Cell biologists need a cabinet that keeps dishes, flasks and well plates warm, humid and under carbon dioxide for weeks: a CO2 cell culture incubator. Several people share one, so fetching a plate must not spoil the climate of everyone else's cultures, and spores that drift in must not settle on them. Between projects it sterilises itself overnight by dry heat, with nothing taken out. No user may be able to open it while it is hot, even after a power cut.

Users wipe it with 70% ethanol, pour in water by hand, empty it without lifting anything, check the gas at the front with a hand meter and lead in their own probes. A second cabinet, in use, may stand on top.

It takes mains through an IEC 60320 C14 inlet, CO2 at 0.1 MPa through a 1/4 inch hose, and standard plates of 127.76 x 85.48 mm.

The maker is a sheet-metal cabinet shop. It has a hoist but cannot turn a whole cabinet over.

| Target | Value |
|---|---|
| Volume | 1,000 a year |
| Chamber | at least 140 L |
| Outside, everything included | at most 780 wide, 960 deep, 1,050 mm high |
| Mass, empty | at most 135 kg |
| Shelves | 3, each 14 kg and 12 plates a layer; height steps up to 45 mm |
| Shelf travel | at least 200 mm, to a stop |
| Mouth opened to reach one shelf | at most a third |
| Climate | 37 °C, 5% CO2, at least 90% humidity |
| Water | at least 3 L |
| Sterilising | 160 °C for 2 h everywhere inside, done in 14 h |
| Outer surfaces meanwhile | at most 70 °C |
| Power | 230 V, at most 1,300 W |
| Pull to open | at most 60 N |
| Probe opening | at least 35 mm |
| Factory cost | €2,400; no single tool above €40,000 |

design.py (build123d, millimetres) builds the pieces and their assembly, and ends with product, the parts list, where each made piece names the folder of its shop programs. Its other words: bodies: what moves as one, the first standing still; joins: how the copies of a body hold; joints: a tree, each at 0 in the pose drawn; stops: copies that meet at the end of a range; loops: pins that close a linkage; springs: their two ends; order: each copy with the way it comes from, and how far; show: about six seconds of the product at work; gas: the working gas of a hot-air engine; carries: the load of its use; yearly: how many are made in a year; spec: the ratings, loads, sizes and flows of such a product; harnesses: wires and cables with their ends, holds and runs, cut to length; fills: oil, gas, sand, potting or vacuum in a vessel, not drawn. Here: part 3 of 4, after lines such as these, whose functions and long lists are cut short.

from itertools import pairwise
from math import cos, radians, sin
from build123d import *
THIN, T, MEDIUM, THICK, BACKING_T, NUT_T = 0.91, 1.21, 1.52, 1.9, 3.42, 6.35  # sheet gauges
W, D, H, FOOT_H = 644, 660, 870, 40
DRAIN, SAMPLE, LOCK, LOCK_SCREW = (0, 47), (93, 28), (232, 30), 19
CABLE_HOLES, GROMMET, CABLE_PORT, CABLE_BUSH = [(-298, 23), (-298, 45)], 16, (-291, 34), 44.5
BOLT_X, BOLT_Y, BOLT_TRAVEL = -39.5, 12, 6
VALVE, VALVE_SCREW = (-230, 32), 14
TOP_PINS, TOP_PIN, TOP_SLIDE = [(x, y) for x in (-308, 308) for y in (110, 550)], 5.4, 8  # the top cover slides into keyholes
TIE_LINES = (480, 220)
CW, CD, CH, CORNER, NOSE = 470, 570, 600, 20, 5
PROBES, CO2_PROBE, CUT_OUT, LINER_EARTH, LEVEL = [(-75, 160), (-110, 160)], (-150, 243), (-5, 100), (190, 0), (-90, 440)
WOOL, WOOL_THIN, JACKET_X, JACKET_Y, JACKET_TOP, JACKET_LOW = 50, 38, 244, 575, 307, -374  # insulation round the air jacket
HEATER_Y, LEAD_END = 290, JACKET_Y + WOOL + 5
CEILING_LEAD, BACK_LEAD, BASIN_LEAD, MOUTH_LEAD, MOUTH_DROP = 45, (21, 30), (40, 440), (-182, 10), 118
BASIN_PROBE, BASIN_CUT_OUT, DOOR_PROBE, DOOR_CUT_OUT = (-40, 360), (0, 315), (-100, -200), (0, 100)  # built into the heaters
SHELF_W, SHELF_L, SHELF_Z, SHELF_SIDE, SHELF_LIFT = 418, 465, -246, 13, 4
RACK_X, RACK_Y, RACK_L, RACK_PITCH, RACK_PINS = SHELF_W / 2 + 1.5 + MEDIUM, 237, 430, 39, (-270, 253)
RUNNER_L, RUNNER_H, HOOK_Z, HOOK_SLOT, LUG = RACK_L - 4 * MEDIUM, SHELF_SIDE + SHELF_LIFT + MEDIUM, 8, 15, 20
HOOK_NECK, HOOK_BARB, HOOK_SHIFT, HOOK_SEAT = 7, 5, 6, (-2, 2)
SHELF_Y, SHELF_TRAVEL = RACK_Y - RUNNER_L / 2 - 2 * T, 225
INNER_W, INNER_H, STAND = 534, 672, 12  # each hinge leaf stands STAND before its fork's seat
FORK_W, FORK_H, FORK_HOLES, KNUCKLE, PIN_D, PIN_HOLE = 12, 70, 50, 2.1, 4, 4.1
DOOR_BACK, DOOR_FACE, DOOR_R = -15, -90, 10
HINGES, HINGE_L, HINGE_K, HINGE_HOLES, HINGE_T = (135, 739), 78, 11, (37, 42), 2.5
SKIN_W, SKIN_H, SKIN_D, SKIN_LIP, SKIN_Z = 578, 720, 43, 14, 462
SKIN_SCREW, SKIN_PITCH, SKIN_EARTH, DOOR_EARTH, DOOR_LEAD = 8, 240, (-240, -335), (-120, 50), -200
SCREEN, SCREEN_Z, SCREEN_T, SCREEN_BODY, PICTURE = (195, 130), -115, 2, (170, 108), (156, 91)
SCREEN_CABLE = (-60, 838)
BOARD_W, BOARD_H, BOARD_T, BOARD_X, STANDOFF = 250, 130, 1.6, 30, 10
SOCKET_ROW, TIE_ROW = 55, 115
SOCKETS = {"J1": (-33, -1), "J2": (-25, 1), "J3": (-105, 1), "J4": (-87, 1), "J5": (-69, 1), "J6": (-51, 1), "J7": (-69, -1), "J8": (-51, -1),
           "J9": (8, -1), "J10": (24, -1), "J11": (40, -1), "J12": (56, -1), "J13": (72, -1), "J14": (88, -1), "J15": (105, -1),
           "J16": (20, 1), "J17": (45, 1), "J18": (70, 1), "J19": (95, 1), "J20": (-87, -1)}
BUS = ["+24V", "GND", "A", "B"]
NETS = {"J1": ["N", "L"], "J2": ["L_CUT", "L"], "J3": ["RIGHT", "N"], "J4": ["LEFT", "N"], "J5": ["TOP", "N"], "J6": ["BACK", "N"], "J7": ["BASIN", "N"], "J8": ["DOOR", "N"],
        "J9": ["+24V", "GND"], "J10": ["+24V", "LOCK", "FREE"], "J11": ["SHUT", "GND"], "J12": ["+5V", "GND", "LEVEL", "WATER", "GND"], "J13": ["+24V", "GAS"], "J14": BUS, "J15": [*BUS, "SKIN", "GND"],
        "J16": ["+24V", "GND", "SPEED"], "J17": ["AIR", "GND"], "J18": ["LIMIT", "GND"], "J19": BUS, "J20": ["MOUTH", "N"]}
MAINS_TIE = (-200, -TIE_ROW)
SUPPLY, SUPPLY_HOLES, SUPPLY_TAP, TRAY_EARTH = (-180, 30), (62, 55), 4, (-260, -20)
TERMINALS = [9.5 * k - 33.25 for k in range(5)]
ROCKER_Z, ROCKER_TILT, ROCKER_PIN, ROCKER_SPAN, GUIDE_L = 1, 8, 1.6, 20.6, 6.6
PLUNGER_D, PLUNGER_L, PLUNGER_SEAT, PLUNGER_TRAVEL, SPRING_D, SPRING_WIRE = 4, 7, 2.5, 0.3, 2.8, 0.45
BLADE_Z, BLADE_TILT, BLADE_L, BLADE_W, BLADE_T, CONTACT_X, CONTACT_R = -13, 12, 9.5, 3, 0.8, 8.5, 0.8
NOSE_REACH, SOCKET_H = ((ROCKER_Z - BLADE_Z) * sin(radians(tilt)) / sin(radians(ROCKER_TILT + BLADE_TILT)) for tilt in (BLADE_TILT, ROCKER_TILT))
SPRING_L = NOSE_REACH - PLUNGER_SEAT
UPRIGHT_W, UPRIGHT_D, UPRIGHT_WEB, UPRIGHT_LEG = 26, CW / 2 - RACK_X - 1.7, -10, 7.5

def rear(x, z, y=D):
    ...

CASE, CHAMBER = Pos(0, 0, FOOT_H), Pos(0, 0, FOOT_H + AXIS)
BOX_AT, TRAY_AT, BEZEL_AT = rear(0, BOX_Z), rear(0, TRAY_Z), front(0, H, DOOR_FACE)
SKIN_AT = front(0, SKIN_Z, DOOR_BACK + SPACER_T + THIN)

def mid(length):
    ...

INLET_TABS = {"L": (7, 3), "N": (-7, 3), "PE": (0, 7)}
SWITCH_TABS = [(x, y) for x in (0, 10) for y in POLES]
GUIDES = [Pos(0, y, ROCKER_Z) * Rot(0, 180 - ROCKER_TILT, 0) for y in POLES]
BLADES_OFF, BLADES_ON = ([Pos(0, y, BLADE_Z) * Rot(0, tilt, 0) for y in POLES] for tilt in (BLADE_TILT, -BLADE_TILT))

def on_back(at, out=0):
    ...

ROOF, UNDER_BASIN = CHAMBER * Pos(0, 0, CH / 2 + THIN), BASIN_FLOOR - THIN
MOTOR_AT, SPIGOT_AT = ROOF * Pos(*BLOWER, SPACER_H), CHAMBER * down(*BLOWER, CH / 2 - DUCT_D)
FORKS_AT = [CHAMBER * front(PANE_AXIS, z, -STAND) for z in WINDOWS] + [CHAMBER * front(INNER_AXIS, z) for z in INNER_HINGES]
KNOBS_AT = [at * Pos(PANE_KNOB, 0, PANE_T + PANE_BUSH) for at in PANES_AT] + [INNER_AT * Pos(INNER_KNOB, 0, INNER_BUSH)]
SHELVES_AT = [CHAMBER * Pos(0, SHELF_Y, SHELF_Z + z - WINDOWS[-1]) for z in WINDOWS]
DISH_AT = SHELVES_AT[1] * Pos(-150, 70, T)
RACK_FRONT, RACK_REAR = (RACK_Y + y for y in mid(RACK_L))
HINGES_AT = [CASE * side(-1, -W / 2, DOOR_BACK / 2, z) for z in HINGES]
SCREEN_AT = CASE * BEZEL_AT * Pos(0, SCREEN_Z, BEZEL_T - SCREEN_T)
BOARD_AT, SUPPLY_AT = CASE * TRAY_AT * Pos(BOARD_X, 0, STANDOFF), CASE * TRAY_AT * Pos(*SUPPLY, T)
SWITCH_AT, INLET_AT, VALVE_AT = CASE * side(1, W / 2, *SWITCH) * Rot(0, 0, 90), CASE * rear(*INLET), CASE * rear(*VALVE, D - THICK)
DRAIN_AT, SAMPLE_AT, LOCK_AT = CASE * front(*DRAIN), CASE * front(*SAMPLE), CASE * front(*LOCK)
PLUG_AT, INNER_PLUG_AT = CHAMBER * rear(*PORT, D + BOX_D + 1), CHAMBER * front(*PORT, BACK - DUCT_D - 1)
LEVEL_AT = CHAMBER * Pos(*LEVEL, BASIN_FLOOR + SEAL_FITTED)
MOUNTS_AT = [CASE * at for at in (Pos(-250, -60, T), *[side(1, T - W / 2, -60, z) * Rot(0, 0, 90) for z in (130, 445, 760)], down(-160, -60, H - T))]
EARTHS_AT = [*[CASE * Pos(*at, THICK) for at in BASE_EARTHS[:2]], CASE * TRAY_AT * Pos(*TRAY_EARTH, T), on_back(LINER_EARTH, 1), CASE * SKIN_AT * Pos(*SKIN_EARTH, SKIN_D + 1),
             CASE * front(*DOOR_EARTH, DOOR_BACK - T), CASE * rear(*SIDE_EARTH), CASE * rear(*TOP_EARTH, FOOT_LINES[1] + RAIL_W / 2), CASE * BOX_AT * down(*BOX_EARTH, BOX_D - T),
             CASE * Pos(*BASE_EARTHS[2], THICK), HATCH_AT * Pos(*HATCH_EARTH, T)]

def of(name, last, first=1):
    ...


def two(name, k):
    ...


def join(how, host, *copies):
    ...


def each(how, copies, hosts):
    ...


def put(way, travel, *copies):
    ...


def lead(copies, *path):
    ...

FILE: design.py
def swung(at, axis, angle):
    return {"turn": {"at": at, "axis": axis, "angle": angle}}


def point(place, *at):
    return [round(v, 2) for v in (place * Pos(*at)).position]


def thread(male, d, pitch, start, end, x=0, y=0):
    return {"male": male, "d": d, "pitch": pitch, "from": [x, y, start], "to": [x, y, end]}


def made(material, finish, *names, **more):
    return {name: {"folder": name.lower().replace(" ", "_"), "material": material, "finish": finish, **more} for name in names}


def unit(sold_as, material, finish, grams, *threads, **more):
    return {"bought": sold_as, "material": material, "finish": finish, "grams": grams, **({"threads": threads} if threads else {}), **more}


def standard(size, finish="stainless steel"):
    return {"bought": size, "finish": finish}


UP, DOWN, LEFT, RIGHT, FRONT, REAR = [0, 0, 1], [0, 0, -1], [-1, 0, 0], [1, 0, 0], [0, -1, 0], [0, 1, 0]
OUT = [0, -600, 0]  # through the chamber's mouth
INOX, BRIGHT, WHITE, BLACK = "stainless steel 304", "stainless steel", "#f6f7f8 paint", "black plastic"
FOOT = "levelling foot M10 x 30, base 50, 150 kg"
BUTT_HINGE = "butt hinge 78 x 56 x 2.5, stainless, 2 screws a leaf, 30 kg a pair"
MOTOR = "brushless fan motor 24 V 10 W, 2500 rpm, with driver, long 6 mm shaft"
TOUCH = "capacitive touchscreen 7 inch, 24 V 6 W, RS-485"
SOLENOID = "bistable solenoid bolt lock 24 V 4 W, two coils, stays put without power, manual release"
COUPLING = "valved quick coupling, bulkhead M18 x 1.5, barb for 9 mm hose, FKM seals"
GAS_VALVE = "solenoid valve 2/2, G1/8, 0.6 mm orifice, 24 V 3 W, closed at rest"
ROCKER = "rocker switch with guard frame 42 x 38, cut-out 28.5 x 22, 2-pole, 16 A 250 V, operating force 5 N, plunger springs of wire 0.45, free length 8, 4 N/mm"
HEATERS = {"Wall heater": 200, "Ceiling heater": 160, "Back heater": 200, "Basin heater": 70, "Door heater": 170, "Mouth heater": 80}  # watts
BUILT_IN = dict.fromkeys(["Basin heater", "Door heater"], ", 200 C thermal cut-out in its feed and double-insulated Pt1000 sensor")

PIECES = {
    **made("steel DC01", WHITE, "Base", "Left side", "Right side", "Top cover", "Top rail", "Rear cover", "Door pan", "Door frame"),
    **made("stainless steel 430", WHITE, "Front frame"),
    **made("mild steel S235", WHITE, "Nut plate", "Foot plate", "Strike plate", "Rail ledge"),
    **made("galvanised steel DX51D", "zinc steel", "Tray", "Hatch", "Lock guard"),
    **made(INOX, BRIGHT, "Liner shell", "Liner back", "Liner flange", "Basin", "Drain tube", "Sample tube", "Gas tube", "Vent tube", "Access tube", "Hanger pin", "Upright",
           "Runner", "Shelf", "Basin cover", "Duct post", "Wall duct", "Top duct", "Filter spigot", "Blower wheel", "Wheel hub", "Inner door", "Hinge fork", "Door leaf",
           "Pane leaf", "Hinge pin", "Clamp nut", "Pane keeper", "Door skin", "Lock strike", "Liner bracket", "Rack stud", "Rear upright", "Fill trough", "Door rib"),
    **made(INOX, "blackened steel", "Door keeper"),
    **made("ceramic fibre board", "#e4dcc0", "Side insulation", "Front insulation", "Top insulation", "Floor insulation", "Back insulation", "Door insulation",
           "Apron insulation", "Thermal break", "Cross break"),
    **made("silicone", "#ececec rubber", "Access plug", "Sealing washer", "Chamber gasket", "Window gasket", "Glass pad", "Side gasket", "Cross gasket", "Drain hose", "Sample hose", "Well collar"),
    **made("rubber FKM", "black rubber", "Shaft seal"),
    **made("PTFE", "white plastic", "Shaft sleeve"),
    **made("PTFE", BLACK, "Pane bush", "Door bush"),
    **made("PPS-GF40", BLACK, "Latch knob", "Liner post"),
    **made("soda-lime glass", "clear", "Glass pane"),
    **made("ABS", "#0a72dc plastic", "Bezel", "Bezel cap"),
    **made("aluminium 6063-T6", "#0a72dc paint", "Handle"),
    **made("FR4", "green", "Main board"),
    "Cover screw": standard("ISO7380 M4x6"), "Door screw": standard("ISO7380 M4x6"), "Clinch nut": standard("CLINCH M4", "zinc steel"),
    "Bezel screw": standard("TAPPING 4.2x13"), "Liner screw": standard("ISO7380 M4x10"), "Handle screw": standard("ISO7380 M4x10"),
    "Post screw": standard("ISO7380 M4x12"), "Fitting screw": standard("ISO7380 M4x12"), "Clamp screw": standard("ISO7380 M4x8"), "Hinge screw": standard("ISO7380 M5x12"),
    "Small screw": standard("ISO7045 M3x6"), "Supply screw": standard("ISO7045 M3x6"), "Plain washer": standard("ISO7089 M3"),
    "Set screw": standard("ISO4026 M4x5"), "Blanking screw": standard("ISO4026 M5x8", "blackened steel"),
    "Cutout nut": standard("ISO4032 M3"), "Knob insert": standard("INSERT M5x9.5", "brass"),
    "Foot nut": standard("ISO4035 M10"), "Duct nut": standard("DIN466 M4"), "Rack nut": standard("DIN466 M4"), "Liner standoff": standard("STANDOFF M4x20"),
    "Hatch screw": standard("ISO7380 M4x6"), "Hatch nut": standard("CLINCH M4", "zinc steel"), "Guard nut": standard("CLINCH M4", "zinc steel"), "Stacking nut": standard("CLINCH M5", "zinc steel"),
    "Earth stud": standard("STUD M4x12"), "Strike stud": standard("STUD M5x12"), "Standoff": standard("STANDOFF M3x10"),
    "Filter O-ring": {"bought": "ORING 54.5x3", "material": "silicone", "finish": "black rubber"},  # 50 Shore A, squeezed 13%
    "Wave washer": unit("light wave spring washer 6.4 x 12, stainless, free height 1.5, 15 N at 0.6", "stainless spring steel 301", BRIGHT, 0.1),  # drawn flat, as fitted
    **dict.fromkeys(["Earth nut", "Motor nut"], unit("lock nut M4 with captive toothed washer", INOX, BRIGHT, 1, thread(False, 4, 0.7, 0, 3.2))),
    "Supply washer": unit("spring lock washer M3, DIN 127 B, 3.1 x 6.2 x 0.8", "spring steel", "zinc steel", 0.1),
    "Guard screw": unit("button-head security screw M4 x 6, hexagon socket with pin, stainless", INOX, BRIGHT, 1.2, thread(True, 4, 0.7, 0, -6)),
    "Skin spacer": unit("spacer ring 7 x 4.5 x 1.6, stainless", INOX, BRIGHT, 0.3),
    "Slip washer": unit("ptfe washer M6, 6.4 x 12 x 1.6", "PTFE", "white plastic", 0.3),
    "Pane spindle": unit("shoulder screw 6 x 10, M5, ISO 7379, stainless", INOX, BRIGHT, 6, thread(True, 5, 0.8, -10, -19.5)),
    "Door spindle": unit("shoulder screw 6 x 16, M5, ISO 7379, stainless", INOX, BRIGHT, 7, thread(True, 5, 0.8, -16, -25.5)),
    "Weld nut": unit("hexagon weld nut M10, DIN 929", "mild steel S235", "steel", 10, thread(False, 10, 1.5, 0, 8)),
    "Weld stud": unit("weld stud M4 x 12, ISO 13918 PT, stainless", INOX, BRIGHT, 1.1, thread(True, 4, 0.7, 1.5, 12)),
    "Motor stud": unit("weld stud M4 x 55, ISO 13918 PT, stainless", INOX, BRIGHT, 5, thread(True, 4, 0.7, 1.5, 55)),
    "Cutout stud": unit("weld stud M3 x 6, ISO 13918 PT, stainless", INOX, BRIGHT, 0.4, thread(True, 3, 0.5, 1, 6)),
    "Panel nut": unit("hex lock nut M12x1.5, 15 across flats, 2.8 high", "brass", "nickel", 2.3, thread(False, 12, 1.5, 0, 2.8)),
    "Drain nut": unit("hex lock nut M18x1.5, 22 across flats, 3 high", "brass", "nickel", 4, thread(False, 18, 1.5, 0, 3)),
    "Motor spacer": unit("steatite spacer sleeve 12 x 5.7 x 45", "ceramic steatite", "white ceramic", 11),
    "Grommet": unit("rubber grommet for a 16 mm hole, 16 x 12, 1.2 mm panel", "rubber", "black rubber", 1.2, flexible=True),
    "Cable bush": unit("nylon snap bushing for a 44.5 mm hole, 40 mm bore", "PA6", BLACK, 3),
    "Cord grip": unit("split strain relief bushing for a 16 mm hole, round cord 5", "PA6", BLACK, 1),
    "Cable grip": unit("split strain relief bushing for a 16 mm hole, round cord 6", "PA6", BLACK, 1),
    "Drain clip": unit("ear hose clip 13 mm, stainless", INOX, BRIGHT, 1.4, flexible=True), "Sample clip": unit("ear hose clip 10 mm, stainless", INOX, BRIGHT, 1.1, flexible=True),
    "Vent filter": unit("hydrophobic vent filter 25 mm, 0.2 micron, push-on for 1/4 inch tube", "PP", "white plastic", 3),
    "Probe gland": unit("silicone sealing grommet for a 10 mm hole, 6 mm probe", "silicone", "#ececec rubber", 0.7, flexible=True),
    "CO2 gland": unit("silicone sealing grommet for a 30 mm hole, 25 mm probe", "silicone", "#ececec rubber", 2.5, flexible=True),
    "Foot base": unit(FOOT, "PA6", BLACK, 30),
    "Foot stud": unit(FOOT, "zinc steel", "zinc steel", 25, thread(True, 10, 1.5, 34, 64)),  # screwed out to level and locked by its nut; it has no joint
    "Case hinge": unit(BUTT_HINGE, INOX, BRIGHT, 70), "Door hinge": unit(BUTT_HINGE, INOX, BRIGHT, 55),
    **{name: unit(f"aluminium foil heater 230 V {watts} W, with silicone adhesive{BUILT_IN.get(name, '')}", "aluminium", "aluminium", 150) for name, watts in HEATERS.items()},
    "Thermal cutout": unit("snap-disc thermal cut-out 200 C, 250 V 10 A, ceramic body, hand reset", "steatite ceramic", "white ceramic", 8),
    "Temperature probe": unit("temperature probe Pt1000, 6 x 94, 400 C", INOX, BRIGHT, 15),
    "CO2 probe": unit("infrared CO2 probe 0 to 20%, 190 C, 24 V 1 W, RS-485", INOX, BRIGHT, 150),
    "Level switch": unit("optical level sensor M12 x 1.5, 5 V, 200 C", INOX, BRIGHT, 25, thread(True, 12, 1.5, 0, -14)),
    "Motor": unit(MOTOR, "aluminium", "grey steel", 250), "Motor shaft": unit(MOTOR, INOX, BRIGHT, 20),
    "HEPA cartridge": unit("HEPA filter cartridge 140 x 45, 0.3 micron, glass fibre, 200 C", INOX, "white", 160),
    "Magnet strip": unit("flexible magnet strip 12 x 3 x 750, heat resistant", "ceramic ferrite magnet", "dark grey", 97),
    "Cross magnet": unit("flexible magnet strip 12 x 3 x 605, heat resistant", "ceramic ferrite magnet", "dark grey", 78),
    "Touchscreen": unit(TOUCH, "glass", BLACK, 380), "Display panel": unit(TOUCH, "glass", "#e9f2fa plastic", 20),
    "Keyhole pin": unit("self-clinching keyhole pin, flush head, 5.4 mm hole", "zinc steel", WHITE, 0.6),
    "Tie mount": unit("self-adhesive cable tie mount 19 x 19", "PA6", "white plastic", 0.8),
    "Door sensor": unit("reed door switch 5 V, 150 C, self-adhesive flange", "PPS-GF40", "grey plastic", 8),
    "Sensor magnet": unit("self-adhesive magnet for a reed door switch", "ceramic ferrite magnet", "grey plastic", 12),
    "Door lock": unit(SOLENOID, "zinc steel", "black paint", 150, thread(False, 3, 0.5, -THICK, -8, y=-LOCK_SCREW)), "Lock bolt": unit(SOLENOID, INOX, BRIGHT, 7),
    "Drain coupling": unit(COUPLING, INOX, "chrome", 60, thread(True, 18, 1.5, 0, -16)), "Drain poppet": unit(COUPLING, INOX, BRIGHT, 2),
    "Sample port": unit("self-sealing gas sample port, bulkhead M12 x 1.5, barb for 6 mm hose", "PVDF", BLACK, 10, thread(True, 12, 1.5, 0, -12)),
    "Gas valve": unit(GAS_VALVE, INOX, "dark grey", 140, thread(False, 9.728, 0.907, 0, -9), *[thread(False, 3, 0.5, 0, -6, x) for x in mid(2 * VALVE_SCREW)]),
    "Valve plunger": unit(GAS_VALVE, INOX, BRIGHT, 7),
    "Gas filter": unit("gas inlet filter 50 mm, 0.2 micron, G1/8 with sealing ring to 1/4 inch hose barb", "PP", "white plastic", 18, thread(True, 9.728, 0.907, 0, -7)),
    "Mains inlet": unit("IEC appliance inlet C14, 10 A, with fuse, snap-in, 2 mm panel", "PA6", BLACK, 17),  # fuse 5 x 20, T6.3 A
    "Power switch": unit(ROCKER, "PA6", "light grey plastic", 12.5), "Switch rocker": unit(ROCKER, "PA6", "grey plastic", 3),
    "Switch plunger": unit(ROCKER, "PA6", "white plastic", 0.05), "Switch spring": unit(ROCKER, "spring steel", "steel", 0.09), "Contact blade": unit(ROCKER, "copper", "silver", 0.6),
    "Network module": unit("RS-485 to Ethernet and USB module 24 V 2 W, snap-in", "PA6", BLACK, 40),
    "Power supply": unit("switching power supply in a metal case, mains to 24 V 50 W", "aluminium", "aluminium", 230,
                         *[thread(False, 3, 0.5, 0, SUPPLY_TAP, x, y) for x in mid(SUPPLY_HOLES[0]) for y in mid(SUPPLY_HOLES[1])]),
    "Culture dish": unit("culture dish 90 mm", "PS", "clear", 9, prop=True),
}

PANES, MAGNETS = (1, 2, 3), of("Magnet strip", 2) + of("Cross magnet", 2)
CORD_GRIPS = ["Cord grip-1", "Cable grip-1"]
RIGHT_NUTS, LEFT_NUTS = (of("Clinch nut", k + 1, k) + of("Clinch nut", k + 9, k + 8) + [f"Stacking nut-{n}"] for k, n in ((1, 2), (3, 1)))
BODIES = {
    "frame": ["Base-1"],
    "door": ["Door pan-1", "Door frame-1", "Door skin-1", "Door heater-1", "Door insulation-1", *of("Side gasket", 2), *of("Cross gasket", 2), *MAGNETS,
             *of("Door screw", 12), *of("Skin spacer", 12), *of("Clinch nut", 24, 13), *of("Bezel screw", 4), "Strike plate-1", "Earth stud-4", "Earth nut-6",
             "Bezel-1", "Bezel cap-1", "Touchscreen-1", "Display panel-1", "Handle-1", *of("Handle screw", 3), *of("Door hinge", 2), *of("Hinge screw", 8, 5),
             *of("Blanking screw", 4), *of("Nut plate", 6, 3), "Lock strike-1", "Strike stud-1", "Sensor magnet-1", "Grommet-1", *CORD_GRIPS, *of("Tie mount", 5), "Weld stud-4", "Earth nut-5"],
    "inner door": ["Inner door-1", *of("Door rib", 2), *of("Window gasket", 3), *of("Hinge fork", 3), *of("Hinge pin", 3), *of("Door leaf", 2), *of("Pane keeper", 3), "Door bush-1", "Slip washer-4"],
    "latch": ["Latch knob-4", "Knob insert-4", "Door spindle-1", "Wave washer-4"],
    **{f"pane {k}": [f"Glass pane-{k}", f"Pane leaf-{k}", f"Pane bush-{k}", f"Slip washer-{k}", *two("Glass pad", k), *two("Clamp nut", k), *two("Clamp screw", k)] for k in PANES},
    **{f"knob {k}": [f"Latch knob-{k}", f"Knob insert-{k}", f"Pane spindle-{k}", f"Wave washer-{k}"] for k in PANES},
    **{f"shelf {k}": [f"Shelf-{k}"] for k in PANES},
    "blower": ["Motor shaft-1", "Wheel hub-1", "Blower wheel-1", "Set screw-1"],
    "dish": ["Culture dish-1"], "plug": ["Access plug-1"], "inner plug": ["Access plug-2"], "power": ["Switch rocker-1", *of("Switch spring", 2)],
    **{f"plunger {k}": [f"Switch plunger-{k}"] for k in (1, 2)}, **{f"blade {k}": [f"Contact blade-{k}"] for k in (1, 2)},
    "lock": ["Lock bolt-1"], "drain": ["Drain poppet-1"], "gas": ["Valve plunger-1"],
}

JOINS = [
    # spot and projection welds, made before the powder coat
    *join("weld", "Base-1", "Left side-1", "Right side-1", *of("Foot plate", 4)), *each("weld", of("Weld nut", 4), of("Foot plate", 4)),
    *join("weld", "Front frame-1", "Left side-1", "Right side-1", *of("Nut plate", 2)),
    *join("weld", "Door frame-1", "Door pan-1", "Strike plate-1", *of("Nut plate", 6, 3)),
    *join("weld", "Top cover-1", *of("Top rail", 2)), *join("weld", "Left side-1", *two("Rail ledge", 1)), *join("weld", "Right side-1", *two("Rail ledge", 2)),
    # laser, TIG and stud welds
    *join("weld", "Inner door-1", *of("Door rib", 2), *of("Pane keeper", 3), *of("Hinge fork", 3), *of("Door leaf", 2)),
    *join("weld", "Liner shell-1", "Liner back-1", "Liner flange-1", "Basin-1", *of("Hanger pin", 6), *of("Rack stud", 2), *of("Duct post", 2), *of("Motor stud", 3), *of("Liner bracket", 2)),
    *join("weld", "Liner back-1", "Gas tube-1", "Vent tube-1", "Access tube-1", *of("Duct post", 4, 3), "Weld stud-3", *of("Cutout stud", 2), *of("Liner bracket", 2)),
    *join("weld", "Basin-1", "Drain tube-1", "Sample tube-1"), *each("weld", of("Weld stud", 2), of("Liner bracket", 2)), ["Fill trough-1", "Basin cover-1", "weld"],
    ["Weld stud-4", "Door skin-1", "weld"], ["Filter spigot-1", "Top duct-1", "weld"], ["Wheel hub-1", "Blower wheel-1", "weld"],
    # silicone adhesive where it is hot, acrylic foam tape elsewhere; the bezel's cap is solvent cemented
    *[[a, b, "glue"] for a in of("Side gasket", 2) for b in of("Cross gasket", 2)],

    *join("glue", "Liner shell-1", *of("Wall heater", 2), "Ceiling heater-1", "Mouth heater-1"), *each("glue", of("Well collar", 3), ["Liner back-1", "Liner back-1", "Basin-1"]),
    ["Back heater-1", "Liner back-1", "glue"], ["Basin heater-1", "Basin-1", "glue"], ["Door heater-1", "Door skin-1", "glue"],
    *join("glue", "Liner flange-1", *of("Side insulation", 2), "Top insulation-1", "Front insulation-1", *of("Thermal break", 2), *of("Cross break", 2)),
    *[[a, b, "glue"] for a in ("Apron insulation-1", "Floor insulation-1", "Back insulation-1") for b in of("Side insulation", 2)],
    *join("glue", "Door pan-1", "Door insulation-1", *of("Tie mount", 5)), ["Door sensor-1", "Front frame-1", "glue"], ["Sensor magnet-1", "Door frame-1", "glue"],
    *join("glue", "Bezel-1", "Touchscreen-1", "Bezel cap-1"),
    # thread locker for 230 C, which a key can still undo
    *each("glue", [*of("Pane spindle", 3), "Door spindle-1"], of("Knob insert", 4)), ["Set screw-1", "Wheel hub-1", "glue"], ["Lock strike-1", "Strike stud-1", "glue"],
    *join("glue", "Nut plate-5", *two("Blanking screw", 1)), *join("glue", "Nut plate-6", *two("Blanking screw", 2)),
    # inserts that are moulded in
    *each("overmould", of("Knob insert", 4), of("Latch knob", 4)),
    # self-clinching parts: the sheet flows into their grooves, which are left undrawn
    *join("press", "Tray-1", *of("Standoff", 6), "Earth stud-3"), *join("press", "Base-1", *of("Earth stud", 2), "Earth stud-8", "Clinch nut-8", *of("Hatch nut", 8), *of("Guard nut", 2)), ["Strike stud-1", "Strike plate-1", "press"],
    *join("press", "Right side-1", *RIGHT_NUTS), *join("press", "Left side-1", *LEFT_NUTS, "Earth stud-5"), *join("press", "Rear cover-1", *of("Clinch nut", 7, 5), "Earth stud-7"),
    *join("press", "Liner flange-1", *of("Liner standoff", 12)), ["Earth stud-6", "Top rail-2", "press"], ["Earth stud-9", "Hatch-1", "press"],
    *join("press", "Top cover-1", *of("Keyhole pin", 4)), *join("press", "Door frame-1", *of("Clinch nut", 24, 13), "Earth stud-4"),
    # held by squeezed silicone
    ["Chamber gasket-1", "Liner shell-1", "clamp"], ["CO2 probe-1", "CO2 gland-1", "press"], *each("press", of("Temperature probe", 2), of("Probe gland", 2)),
    *each("press", MAGNETS, of("Side gasket", 2) + of("Cross gasket", 2)),
    ["Filter O-ring-1", "HEPA cartridge-1", "press"],  # the cartridge pulls off its O-ring by hand
    ["Vent filter-1", "Vent tube-1", "press"],
    *join("press", "Drain hose-1", "Drain tube-1", "Drain coupling-1"), *join("clamp", "Drain hose-1", *of("Drain clip", 2)),
    *join("press", "Sample hose-1", "Sample tube-1", "Sample port-1"), *join("clamp", "Sample hose-1", *of("Sample clip", 2)),
    # barbs and snap arms
    *join("snap", "Liner back-1", *of("Probe gland", 2), "CO2 gland-1"),
    *join("snap", "Base-1", "Mains inlet-1", "Network module-1"), ["Power switch-1", "Right side-1", "snap"],
    ["Cable bush-1", "Left side-1", "snap"], *join("snap", "Door frame-1", *CORD_GRIPS), ["Grommet-1", "Door pan-1", "snap"],
    # these lift out for cleaning
    ["Basin cover-1", "Liner shell-1", "rests"], *each("rests", of("Hinge pin", 5), of("Hinge fork", 5)),
    *each("rests", [f"{name}-{k}" for k in (1, 2) for name in ("Upright", "Upright", "Rear upright")], of("Hanger pin", 6)),
    *[[f"Runner-{k + 1}", f"{name}-{k % 2 + 1}", "rests"] for k in range(6) for name in ("Upright", "Rear upright")],
]


def joint(name, kind, on, at, axis, end, **more):
    return {"name": name, "type": kind, "on": on, "moves": name, "at": at, "axis": axis, **({"range": [0, end]} if end else {}), **more}


PIVOTS = [point(at, 0, 0, STAND - KNUCKLE) for at in FORKS_AT]
JOINTS = [
    joint("door", "hinge", "frame", point(HINGES_AT[0], 0, 0, HINGE_K / 2), DOWN, 180, holds_by=["Magnet strip-1", "Front frame-1"]),  # all four strips hold it
    joint("inner door", "hinge", "frame", PIVOTS[3], DOWN, 155, after={"door": 180, "latch": 90}),
    joint("latch", "hinge", "inner door", point(KNOBS_AT[3]), FRONT, 108, after={"door": 130}, holds_by=["Wave washer-4", "Slip washer-4"]),
    *[joint(f"pane {k}", "hinge", "inner door", PIVOTS[k - 1], DOWN, 178, after={"door": 180, f"knob {k}": 90}) for k in PANES],
    *[joint(f"knob {k}", "hinge", f"pane {k}", point(KNOBS_AT[k - 1]), FRONT, 320, after={"door": 130}, holds_by=[f"Wave washer-{k}", f"Slip washer-{k}"]) for k in PANES],
    *[joint(f"shelf {k}", "slide", "frame", point(SHELVES_AT[k - 1]), FRONT, SHELF_TRAVEL, after={"door": 130, f"knob {k}": 90, f"pane {k}": 100}, lifts_off=True) for k in PANES],
    joint("blower", "hinge", "frame", point(MOTOR_AT), UP, None),
    joint("dish", "slide", "shelf 2", point(DISH_AT), UP, 30, loose=True),
    joint("plug", "slide", "frame", point(PLUG_AT), REAR, 25, comes_out=True, holds_by=["Access plug-1", "Access tube-1"]),
    joint("inner plug", "slide", "frame", point(INNER_PLUG_AT), FRONT, 25, comes_out=True, holds_by=["Access plug-2", "Access tube-1"]),
    joint("power", "hinge", "frame", point(SWITCH_AT, 0, 0, ROCKER_Z), FRONT, 2 * ROCKER_TILT, holds_by=["Switch plunger-1", "Contact blade-1"]),
    *[joint(f"plunger {k}", "slide", "power", point(SWITCH_AT * at, 0, 0, GUIDE_L), list(-(SWITCH_AT * at).z_axis.direction), PLUNGER_TRAVEL) for k, at in enumerate(GUIDES, 1)],
    *[joint(f"blade {k}", "hinge", "frame", list((SWITCH_AT * at).position), REAR, 2 * BLADE_TILT) for k, at in enumerate(BLADES_OFF, 1)],
    # the bolt enters the strike's neck when the chamber is hot; a magnet keeps it at either end, so a power cut changes nothing
    joint("lock", "slide", "frame", point(LOCK_AT, -20, 0, -BOLT_Y), RIGHT, BOLT_TRAVEL, holds_by=["Lock bolt-1", "Door lock-1"]),
    joint("drain", "slide", "frame", point(DRAIN_AT), REAR, 4),
    joint("gas", "slide", "frame", point(VALVE_AT, 16, 8, -15), LEFT, 7),
]

STOPS = [
    {"joint": "latch", "at": 0, "between": ["Latch knob-4", "Door keeper-1"]},
    *[{"joint": f"knob {k}", "at": 0, "between": [f"Latch knob-{k}", f"Pane keeper-{k}"]} for k in PANES],
    *[{"joint": f"shelf {k}", "at": at, "between": [f"Shelf-{k}", f"Runner-{2 * k}"]} for k in PANES for at in (0, SHELF_TRAVEL)],
    *[{"joint": "power", "at": at, "between": [f"Contact blade-{k}", "Power switch-1"]} for k in (1, 2) for at in (0, 2 * ROCKER_TILT)],
]
LOOPS = [{"between": [f"plunger {k}", f"blade {k}"], "type": "ball", "at": list((SWITCH_AT * at * Pos(0, 0, NOSE_REACH)).position), "axis": FRONT} for k, at in enumerate(GUIDES, 1)]
SPRINGS = [{"copy": f"Switch spring-{k}", "from": ["power", point(SWITCH_AT * at)], "to": [f"plunger {k}", point(SWITCH_AT * at, 0, 0, SPRING_L)]} for k, at in enumerate(GUIDES, 1)]

# Case and door are coated once welded; knob inserts go in at moulding; the set screw is tightened on the shaft,
# each earth nut over its lugs, and knobs and keeper are fitted with their doors ajar
ORDER = [
    {"put": ["Base-1"]}, put(DOWN, 20, *of("Earth stud", 2), "Earth stud-8"), put(FRONT, 10, "Clinch nut-8"), put(UP, 30, *of("Foot plate", 4), *of("Hatch nut", 8), *of("Guard nut", 2)), put(UP, 30, *of("Weld nut", 4)),
    {"group": "left", "steps": [{"put": ["Left side-1"]}, put(FRONT, 20, *LEFT_NUTS, "Earth stud-5"), put(RIGHT, 20, *two("Rail ledge", 1))]},
    {"group": "right", "steps": [{"put": ["Right side-1"]}, put(FRONT, 20, *RIGHT_NUTS), put(LEFT, 20, *two("Rail ledge", 2))]},
    {"group": "front", "steps": [{"put": ["Front frame-1"]}, put(RIGHT, 30, *of("Nut plate", 2))]},
    put(LEFT, 80, "@left"), put(FRONT, 40, "@front"), put(RIGHT, 80, "@right"),
    *[step for k in range(1, 5) for step in ({"group": f"foot {k}", "steps": [{"put": [f"Foot base-{k}", f"Foot stud-{k}"]}, put(UP, 30, f"Foot nut-{k}")]}, put(DOWN, 30, f"@foot {k}"))],
    put(FRONT, 50, "Drain coupling-1", "Drain poppet-1"), put(FRONT, 50, "Sample port-1", "Door sensor-1"), put(FRONT, 20, "Cable bush-1"), put(REAR, 50, "Drain nut-1", "Panel nut-2"),
    put(REAR, 30, "Door lock-1", "Lock bolt-1"), put(FRONT, 15, "Small screw-1"),
    put(FRONT, 30, "Gas valve-1", "Valve plunger-1"), put(REAR, 15, *of("Small screw", 3, 2)),
    put(REAR, 50, "Gas filter-1", "Mains inlet-1", "Network module-1"),
    put(RIGHT, 40, "Power switch-1", "Switch rocker-1", *of("Switch spring", 2), *of("Switch plunger", 2), *of("Contact blade", 2)), put(UP, 20, *of("Earth nut", 2), "Earth nut-10"),
    {"group": "liner", "steps": [
        {"put": ["Liner shell-1"]}, put(RIGHT, 30, *of("Hanger pin", 3), "Rack stud-1"), put(LEFT, 30, *of("Hanger pin", 6, 4), "Rack stud-2"),
        put(DOWN, 30, *of("Duct post", 2)), put(UP, 30, *of("Motor stud", 3)),
        {"group": "flange", "steps": [{"put": ["Liner flange-1"]}, put(REAR, 30, *of("Liner standoff", 12))]}, put(FRONT, 40, "@flange"),
        put(DOWN, 30, "Basin-1"), put(DOWN, 90, "Drain tube-1", "Sample tube-1"),
        put(REAR, 30, "Liner back-1"), put(FRONT, 30, *of("Duct post", 4, 3)), put(DOWN, 50, *of("Liner bracket", 2)), put(DOWN, 30, *of("Weld stud", 2)),
        put(REAR, 50, "Weld stud-3", *of("Cutout stud", 2)), put(REAR, 50, "Gas tube-1", "Vent tube-1", "Access tube-1"),
        put(RIGHT, 60, "Wall heater-1"), put(LEFT, 60, "Wall heater-2"), put(UP, 70, "Ceiling heater-1"), put(DOWN, 100, "Basin heater-1", "Well collar-3"),
        {"group": "mouth", "steps": [{"put": ["Mouth heater-1"]}, put(DOWN, 130, "Cross break-1")]}, put(FRONT, 40, "@mouth"),
        put(REAR, 220, "Back heater-1", *of("Well collar", 2), "Thermal cutout-1", *of("Probe gland", 2), "CO2 gland-1"), put(REAR, 20, *of("Cutout nut", 2), "Earth nut-4"),
        put(UP, 60, "Sealing washer-2"), lead(["Sealing washer-1"], [0, 0, 150], OUT), lead(["Level switch-1"], [0, 0, 150], OUT), put(DOWN, 60, "Panel nut-1"),
        put(RIGHT, 550, "Front insulation-1"), put(DOWN, 100, "Floor insulation-1"), put(RIGHT, 550, "Apron insulation-1"), put(UP, 70, "Top insulation-1"),
        put(LEFT, 60, "Side insulation-1"), put(RIGHT, 60, "Side insulation-2"), put(REAR, 220, "Back insulation-1"), put(DOWN, 130, *of("Liner post", 2)),
        put(UP, 70, "Shaft sleeve-1", *of("Motor spacer", 3)), put(UP, 20, "Shaft seal-1"), put(UP, 80, "Motor-1", "Motor shaft-1"), put(UP, 40, *of("Motor nut", 3)),
        put(FRONT, 30, "Cross break-2"), put(FRONT, 30, *of("Thermal break", 2))]},
    {"put": ["@liner"], "path": [[0, 31, 0], [0, 0, 900]]},
    put(FRONT, 20, *of("Liner screw", 6)), put(DOWN, 20, *of("Post screw", 2)),
    # through the open base, each hose is pushed onto its tube, slid forward over its barb, and clipped
    *[step for name in ("Drain", "Sample") for step in (
        {"group": name, "steps": [{"put": [f"{name} hose-1"]}, put(FRONT, 20, f"{name} clip-1"), put(REAR, 20, f"{name} clip-2")]}, lead([f"@{name}"], [0, 19, 0], [0, 0, -70]))],
    {"group": "wheel", "steps": [{"put": ["Wheel hub-1"]}, put(UP, 30, "Blower wheel-1"), put(FRONT, 10, "Set screw-1")]}, put(DOWN, 40, "@wheel"),
    {"group": "top duct", "steps": [{"put": ["Top duct-1"]}, put(DOWN, 20, "Filter spigot-1"), put(DOWN, 20, "Filter O-ring-1")]}, lead(["@top duct"], [0, 0, -42], OUT),
    put(DOWN, 20, *of("Duct nut", 2)), lead(["Wall duct-1"], [0, -45, 0], [0, 0, -15.5], [0, -200, 0], [0, 0, 15], OUT), put(FRONT, 600, *of("Duct nut", 4, 3)),
    put(REAR, 110, *of("Temperature probe", 2), "CO2 probe-1"), put(FRONT, 600, "Access plug-2"),
    {"group": "basin cover", "steps": [{"put": ["Basin cover-1"]}, put(UP, 30, "Fill trough-1")]}, lead(["@basin cover"], [0, 0, 30], OUT),
    *[step for k, s in ((1, -1), (2, 1)) for step in (
        lead([f"Rear upright-{k}"], [0.2 * s, 0, 10], [-5 * s, 0, 0], [0, 0, -10], [-10 * s, 0, 0], OUT) | swung(point(CHAMBER, s * (RACK_X + UPRIGHT_D), 0, RACK_PINS[1]), [0, s, 0], 1.3),
        lead([f"Rack nut-{k}"], [-20 * s, 0, 0], OUT), lead([f"Upright-{k}"], [0, 0, 10], [-5 * s, 0, 0], [0, 0, -10], [-25 * s, 0, 0], OUT))],
    # a runner's rear hook goes in and slides under its roof; then the front hook drops
    *[lead([f"Runner-{2 * n + k}"], [0, -s * HOOK_SHIFT, 0], [0, 0, 6], [-30 * s, 0, 0], OUT) | swung(point(at, 0, RACK_REAR - SHELF_Y, HOOK_Z), LEFT, 0.75)
      for n, at in enumerate(SHELVES_AT) for k, s in ((1, -1), (2, 1))],
    lead(["HEPA cartridge-1"], [0, 0, -30], OUT), put(FRONT, 20, "Chamber gasket-1"), lead(of("Shelf", 3), [0, 0, SHELF_LIFT - 0.2], OUT), lead(["Culture dish-1"], [0, 0, 30], OUT),
    put(FRONT, 20, *of("Hinge fork", 5, 4)), put(FRONT, 40, *of("Fitting screw", 4)),
    {"group": "inner door", "steps": [
        {"put": ["Inner door-1"]}, put(REAR, 20, *of("Door rib", 2)), put(FRONT, 20, *of("Pane keeper", 3), *of("Hinge fork", 3), *of("Door leaf", 2)), put(FRONT, 20, *of("Window gasket", 3), "Door bush-1"),
        *[{"group": f"knob {k}", "steps": [{"put": [f"Latch knob-{k}"]}, put(REAR, 15, f"Knob insert-{k}")]} for k in range(1, 5)], put(FRONT, 30, "@knob 4"),
        put(REAR, 20, "Slip washer-4"), put(REAR, 20, "Wave washer-4"), put(REAR, 40, "Door spindle-1"),
        *[step for k in PANES for step in (
            {"group": f"pane {k}", "steps": [
                {"put": [f"Glass pane-{k}"]}, put(REAR, 20, f"Glass pad-{2 * k - 1}"), put(FRONT, 20, f"Glass pad-{2 * k}", f"Pane bush-{k}"),
                put(REAR, 20, *two("Clamp nut", k)), put(FRONT, 20, f"Pane leaf-{k}"), put(FRONT, 20, *two("Clamp screw", k))]},
            put(FRONT, 60, f"@pane {k}"), put(UP, 78, f"Hinge pin-{k}"), lead([f"@knob {k}"], [-10, 0, 0], [0, -40, 0]),
            put(REAR, 30, f"Slip washer-{k}"), put(REAR, 30, f"Wave washer-{k}"), put(REAR, 50, f"Pane spindle-{k}"))]]},
    put(FRONT, 40, "@inner door"), put(UP, 78, *of("Hinge pin", 5, 4)), lead(["Door keeper-1"], [0, -0.7, 0], [20, 0, 0], [0, -60, 0]), put(FRONT, 15, *of("Fitting screw", 6, 5)),
    {"group": "door", "steps": [
        {"put": ["Door frame-1"]}, put(RIGHT, 20, *of("Nut plate", 4, 3)), put(LEFT, 20, *of("Nut plate", 6, 5)), put(FRONT, 10, *of("Clinch nut", 24, 13)), put(REAR, 20, "Earth stud-4"),
        {"group": "strike plate", "steps": [{"put": ["Strike plate-1"]}, put(FRONT, 20, "Strike stud-1")]}, put(FRONT, 30, "@strike plate"), put(FRONT, 40, "Door pan-1"),
        lead(["Earth nut-6"], [0, -20, 0], [0, 0, 100], [0, 120, 0]), put(FRONT, 20, "Grommet-1"), put(REAR, 20, *CORD_GRIPS, "Sensor magnet-1", "Lock strike-1"), put(RIGHT, 20, "Handle-1", *of("Blanking screw", 4)), lead(of("Handle screw", 3), [-60, 0, 0], [0, 120, 0]),
        {"group": "display", "steps": [{"put": ["Bezel-1"]}, put(REAR, 20, "Bezel cap-1"), put(FRONT, 30, "Touchscreen-1", "Display panel-1")]}, put(FRONT, 80, "@display"),
        lead(["Tie mount-1"], [0, 0, 150], [0, 120, 0]), lead(of("Tie mount", 4, 2), [60, 0, 0], [0, 120, 0]), lead(["Tie mount-5"], [0, 0, -80], [0, 120, 0]),
        put(REAR, 20, *of("Bezel screw", 4)), put(REAR, 90, "Door insulation-1"),
        {"group": "gasket", "steps": [
            {"put": of("Side gasket", 2)}, put(UP, 800, *of("Magnet strip", 2)),
            {"group": "cross gaskets", "steps": [{"put": of("Cross gasket", 2)}, put(RIGHT, 650, *of("Cross magnet", 2))]}, put(REAR, 30, "@cross gaskets")]},
        put(REAR, 50, "@gasket"), put(REAR, 20, *of("Skin spacer", 12)),
        {"group": "skin", "steps": [{"put": ["Door skin-1"]}, put(FRONT, 20, "Weld stud-4"), put(FRONT, 20, "Door heater-1", "Earth nut-5")]}, put(REAR, 80, "@skin"),
        put(REAR, 30, *of("Door screw", 12))]},
    put(FRONT, 80, "@door"), put(LEFT, 20, "Case hinge-1", "Door hinge-1"), put(LEFT, 20, "Case hinge-2", "Door hinge-2"), put(LEFT, 20, *of("Hinge screw", 8)),
    {"group": "tray", "steps": [
        {"put": ["Tray-1"]}, put(FRONT, 20, *of("Standoff", 6), "Earth stud-3"), put(REAR, 20, "Main board-1", "Power supply-1", "Earth nut-3"),
        put(REAR, 20, *of("Small screw", 9, 4)), *[put(FRONT, 20, *of(name, 4)) for name in ("Plain washer", "Supply washer", "Supply screw")]]},
    put(REAR, 120, "@tray"), put(REAR, 20, *of("Cover screw", 12, 9), "Earth nut-7"),
    {"group": "hatch", "steps": [{"put": ["Hatch-1"]}, put(DOWN, 20, "Earth stud-9"), put(UP, 20, "Earth nut-11")]}, put(DOWN, 30, "@hatch"), put(DOWN, 20, *of("Hatch screw", 8)),
    put(DOWN, 20, "Lock guard-1"), put(DOWN, 20, *of("Guard screw", 2)),
    {"group": "rear", "steps": [{"put": ["Rear cover-1"]}, put(REAR, 20, "Earth stud-7"), put(FRONT, 20, "Earth nut-9", *of("Clinch nut", 7, 5))]},
    put(REAR, 110, "@rear"), put(REAR, 20, *of("Cover screw", 4), "Cover screw-8"), put(REAR, 30, "Access plug-1", "Vent filter-1"),
    {"group": "top", "steps": [{"put": ["Top cover-1"]}, put(DOWN, 30, *of("Keyhole pin", 4), *of("Top rail", 2)), put(FRONT, 15, "Earth stud-6"), put(REAR, 15, "Earth nut-8")]},
    lead(["@top"], [0, TOP_SLIDE, 0], [0, 0, 60]), put(REAR, 20, *of("Cover screw", 7, 5)),
]


def tie(host, at, along):
    return {"tie": host, "at": at, "along": along}


def tray_tie(x, z, lift=4.5):
    return tie("Tray-1", point(CASE * TRAY_AT, x, z, lift), UP)


def base_ties(x):
    """Two ties hold a run on the base, from the rear forward."""
    return [tie("Base-1", point(CASE, x, TIE_LINES[0], 5.2), REAR), TIE_LINES[0] - TIE_LINES[1], tie("Base-1", point(CASE, x, TIE_LINES[1], 5.2), REAR)]


def side_tape(z):
    return {"by": "tape", "on": "Side insulation-2", "at": [JACKET_X + WOOL + 1.5, 140, z], "along": UP, "after": "Side insulation-2"}


def back_tape(z):
    return {"by": "tape", "on": "Back insulation-1", "at": [LINER_EARTH[0], JACKET_Y + WOOL + 1.5, z], "along": UP, "after": "@liner"}


def socket(ref):
    return {"board": "Main board-1", "ref": ref, "keyed": "label"}


def end(on, at, out, by="lead", **more):
    return {"on": on, "by": by, "at": at, "out": out, **more}


def earth(stud, k, out):
    return end(stud, point(EARTHS_AT[k]), out, "ring M4")


def tabs(on, by, out, **pins):
    return end(on, [sum(v) / len(v) for v in zip(*pins.values())], out, by, pins=pins)


def supply(**pins):
    return tabs("Power supply-1", "fork M3", DOWN, **{name: point(SUPPLY_AT, TERMINALS[k], -41, 17) for name, k in pins.items()})


def switch(k):
    return tabs("Power switch-1", "spade 6.3", LEFT, **{net: point(SWITCH_AT, *at, -26) for net, at in zip("LN", SWITCH_TABS[k:])})


def harness(name, way, wires):
    """One run from end a to end b; way lists ends, holds, free lengths and guide points in turn."""
    holds = {f"h{k}": step for k, step in enumerate(way[1:-1]) if isinstance(step, dict)}
    run = ["a", *[f"h{k}" if isinstance(step, dict) else step for k, step in enumerate(way[1:-1])], "b"]
    # the door's wires are laid before its skin goes on, and the covers' earths as they close
    return {"name": name, "after": "@tray", "ends": {"a": way[0], "b": way[-1]}, "holds": holds, "runs": [run], **wires}


def socket_tie(ref):
    x, row = SOCKETS[ref]
    return tray_tie(BOARD_X + x, row * TIE_ROW)


def bus_cable(amps):
    return {"kind": "4x0.25 flexible silicone cable", "d": 4.4, "from": "a", "to": "b", "cores": [[net, pin, pin, COLOURS.get(net, "white"), amps] for net, pin in zip(BUS, "1234")]}


def plugged(name, ref, amps, *way, pins="123"):
    """A harness from a socket of the main board, through the tie beside it."""
    nets, (size, colour) = NETS[ref], ("AWG18 silicone", "brown") if SOCKETS[ref][0] < 0 else ("AWG22 PTFE" if ref == "J9" else "AWG24 PTFE", "white")
    if nets == BUS:
        return harness(name, [socket(ref), 122, socket_tie(ref), *way], {"cables": [bus_cable(amps)]})
    wires = [[net, f"a.{k + 1}", f"b.{pins[k]}", f"{size} {COLOURS.get(net, colour)}", amps] for k, net in enumerate(nets)]
    return harness(name, [socket(ref), 60 if ref == "J2" else 85, socket_tie(ref), *way], {"wires": wires})


def over_sill(ref):
    x = -BOARD_X - SOCKETS[ref][0]
    return [x, 668, 190], [x, 644, 150], [x, 620, 98]


COLOURS = {"N": "blue", "+24V": "red", "+5V": "orange", "GND": "black", "B": "green", "FREE": "violet", "WATER": "grey"}
THREADED = {"fitted_in_place": True}
PE = {"wires": [["PE", "a.1", "b.1", "AWG18 silicone green-yellow"]]}
LINE = {"wires": [[net, f"a.{net}", f"b.{net}", f"AWG18 silicone {colour}", 5] for net, colour in (("L", "brown"), ("N", "blue"))]}
INLET_PINS = {net: point(INLET_AT, *at, -32) for net, at in INLET_TABS.items()}
# The door grips its cables; they slide through the wide bush of the case, behind which their slack lies in a bow
HINGE_WAYS = [[[x + 130, 150, FOOT_H + z], [x + 70, 80, FOOT_H + z + 8], [x, 20, FOOT_H + z]] for x, z in CABLE_HOLES]
GRIPS = [{"by": grip, "at": point(CASE * rear(*at, DOOR_BACK - T / 2)), "along": REAR} for grip, at in zip(CORD_GRIPS, CABLE_HOLES)]
DOOR_TIES = [tie(f"Tie mount-{k}", point(at, 0, 0, 8), list(at.x_axis.direction)) | {"after": "Tie mount-5"} for k, at in enumerate(MOUNTS_AT, 1)]
DOOR_HARNESS = {
    "name": "Door heater", "after": "@tray",
    "ends": {"a": socket("J8") | THREADED, "b": end("Door heater-1", point(CASE * SKIN_AT, DOOR_LEAD, -320, SKIN_D + 3), DOWN),
             "case": earth("Earth stud-2", 1, LEFT) | THREADED, "skin": earth("Weld stud-4", 4, DOWN)},
    "holds": {"tray": socket_tie("J8"), "rear": base_ties(-265)[0], "front": base_ties(-265)[2], "grip": GRIPS[0], "door": DOOR_TIES[0]},
    "runs": [["a", 85, "tray", 525, *over_sill("J8"), [-230, 585, 60], "rear", 260, "front"], ["case", 105, "front"],
             {"via": ["front", 370, *HINGE_WAYS[0], "grip", 80, "door"], "cover": "sleeve"}, ["door", 165, "b"], ["door", 125, "skin"]],
    "wires": [["DOOR", "a.1", "b.1", "AWG20 silicone brown", 0.8], ["N", "a.2", "b.2", "AWG20 silicone blue", 0.8], ["PE", "case.1", "skin.1", "AWG18 silicone green-yellow"]],
}
SCREEN_HARNESS = {
    "name": "Touchscreen", "after": "@tray",
    "ends": {"a": socket("J15") | THREADED, "b": end("Touchscreen-1", point(SCREEN_AT, SCREEN_CABLE[0], SCREEN_BODY[1] / 2, -8), UP),
             "probe": end("Door heater-1", point(CASE * SKIN_AT, -SKIN_W / 2, DOOR_PROBE[1], SKIN_D + 1.5), LEFT)},
    "holds": {"tray": socket_tie("J15"), "rear": base_ties(-235)[0], "front": base_ties(-235)[2], "grip": GRIPS[1], **{f"door {k}": DOOR_TIES[k] for k in (1, 2, 3, 4)}},
    "runs": [["a", 122, "tray", 335, *over_sill("J15")[:2], [-190, 610, 90], "rear", 260, "front"], {"via": ["front", 500, *HINGE_WAYS[1], "grip", 115, "door 1"], "cover": "sleeve"},
             ["door 1", 325, "door 2", 325, "door 3", 210, "door 4", 185, [-60, -60, 882], [-60, -92, 878], "b"], ["door 1", 155, "probe"]],
    "cables": [bus_cable(0.25)], "wires": [["SKIN", "a.5", "probe.1", "AWG26 silicone white", 0.01], ["GND", "a.6", "probe.2", "AWG26 silicone black", 0.01]],
}
BASIN_HARNESS = {
    "name": "Water level", "after": "@tray",
    "ends": {"a": socket("J12") | THREADED, "b": end("Level switch-1", point(LEVEL_AT, 0, 0, -47), DOWN), "probe": end("Basin heater-1", point(CHAMBER, *BASIN_PROBE, UNDER_BASIN - 55), DOWN)},
    "holds": {"tray": socket_tie("J12"), "floor": {"by": "tape", "on": "Floor insulation-1", "at": point(CHAMBER, -80, 520, JACKET_LOW - WOOL_THIN - 2), "along": REAR}},
    "runs": [["a", 85, "tray"], {"via": ["tray", 255, *over_sill("J12"), "floor"], "cover": "ties"}, ["floor", 105, "b"], ["floor", 205, [-45, 410, 75], "probe"]],
    "wires": [[net, f"a.{k}", to, f"AWG24 PTFE {COLOURS.get(net, 'white')}", 0.02] for k, (net, to) in enumerate(zip(NETS["J12"], ("b.1", "b.2", "b.3", "probe.1", "probe.2")), 1)],
}
HARNESSES = [
    harness("Mains feed", [tabs("Mains inlet-1", "spade 6.3", FRONT, L=INLET_PINS["L"], N=INLET_PINS["N"]), 150, *base_ties(250), 200, switch(0)], LINE),
    harness("Switched mains", [supply(L=0, N=1), 100, tray_tie(*MAINS_TIE), 310, [200, 668, 190], [200, 644, 150], [205, 600, 80], *base_ties(220), 215, switch(2)], LINE),
    harness("Inlet earth", [end("Mains inlet-1", INLET_PINS["PE"], FRONT, "spade 6.3"), 100, earth("Earth stud-1", 0, FRONT)], PE),
    harness("Tray earth", [earth("Earth stud-8", 9, LEFT), 385, [110, 640, 120], [180, 650, 170], [255, 675, 210], earth("Earth stud-3", 2, DOWN)], PE),
    harness("Supply earth", [supply(**{"1": 2}), 150, [200, 695, 270], earth("Earth stud-3", 2, LEFT)], PE),
    harness("Liner earth", [earth("Earth stud-8", 9, RIGHT), 180, [155, 632, 100], back_tape(200), 230, back_tape(420), 185, [190, 635, 510], earth("Weld stud-3", 3, UP)], PE),
    harness("Hatch earth", [earth("Earth stud-2", 1, REAR), 190, [-150, 350, 55], earth("Earth stud-9", 10, REAR)], PE),
    harness("Door earth", [earth("Weld stud-4", 4, RIGHT), 180, [-175, -62, 130], earth("Earth stud-4", 5, LEFT)], PE),
    harness("Top earth", [earth("Earth stud-5", 6, UP), 210, [-265, 680, 820], [-215, 650, 830], earth("Earth stud-6", 7, DOWN)], PE),
    harness("Rear earth", [earth("Earth stud-5", 6, DOWN), 260, [-270, 700, 640], earth("Earth stud-7", 8, DOWN)], PE),
    plugged("Heater feed", "J1", 4.7, 310, [20, 680, 190], [150, 700, 220], supply(L=0, N=1), pins="NL"),
    plugged("24 V feed", "J9", 1.2, 345, [-20, 685, 180], [130, 710, 220], supply(M=3, P=4), pins="PM"),
    plugged("Cut-out loop", "J2", 4.7, 205, tabs("Thermal cutout-1", "spade 6.3", REAR, **{pin: point(on_back(CUT_OUT), x, 0, 22) for pin, x in zip("12", mid(12))})),
    *[plugged(f"Wall heater {k}", ref, 0.9, length, end(f"Wall heater-{k}", point(CHAMBER, s * (CW / 2 + THIN + 3), LEAD_END), REAR)) for k, s, ref, length in ((1, 1, "J3", 220), (2, -1, "J4", 375))],
    plugged("Ceiling heater", "J5", 0.7, 430, end("Ceiling heater-1", point(ROOF, CEILING_LEAD, LEAD_END, 3), REAR)),
    plugged("Back heater", "J6", 0.9, 120, end("Back heater-1", point(CHAMBER * rear(*BACK_LEAD, LEAD_END)), REAR)),
    plugged("Basin heater", "J7", 0.3, 360, *over_sill("J7"), end("Basin heater-1", point(CHAMBER, *BASIN_LEAD, UNDER_BASIN - 45), DOWN)),
    plugged("Mouth heater", "J20", 0.35, 450, *over_sill("J20"), [-140, 530, 55], *base_ties(-182), 260, end("Mouth heater-1", point(CHAMBER, *MOUTH_LEAD, -CH / 2 - THIN - 0.5 - MOUTH_DROP), DOWN)),
    DOOR_HARNESS,
    plugged("Door lock", "J10", 0.2, 445, *over_sill("J10"), [140, 525, 55], *base_ties(182), 200, end("Door lock-1", point(LOCK_AT, -32, 0, -30), REAR)),
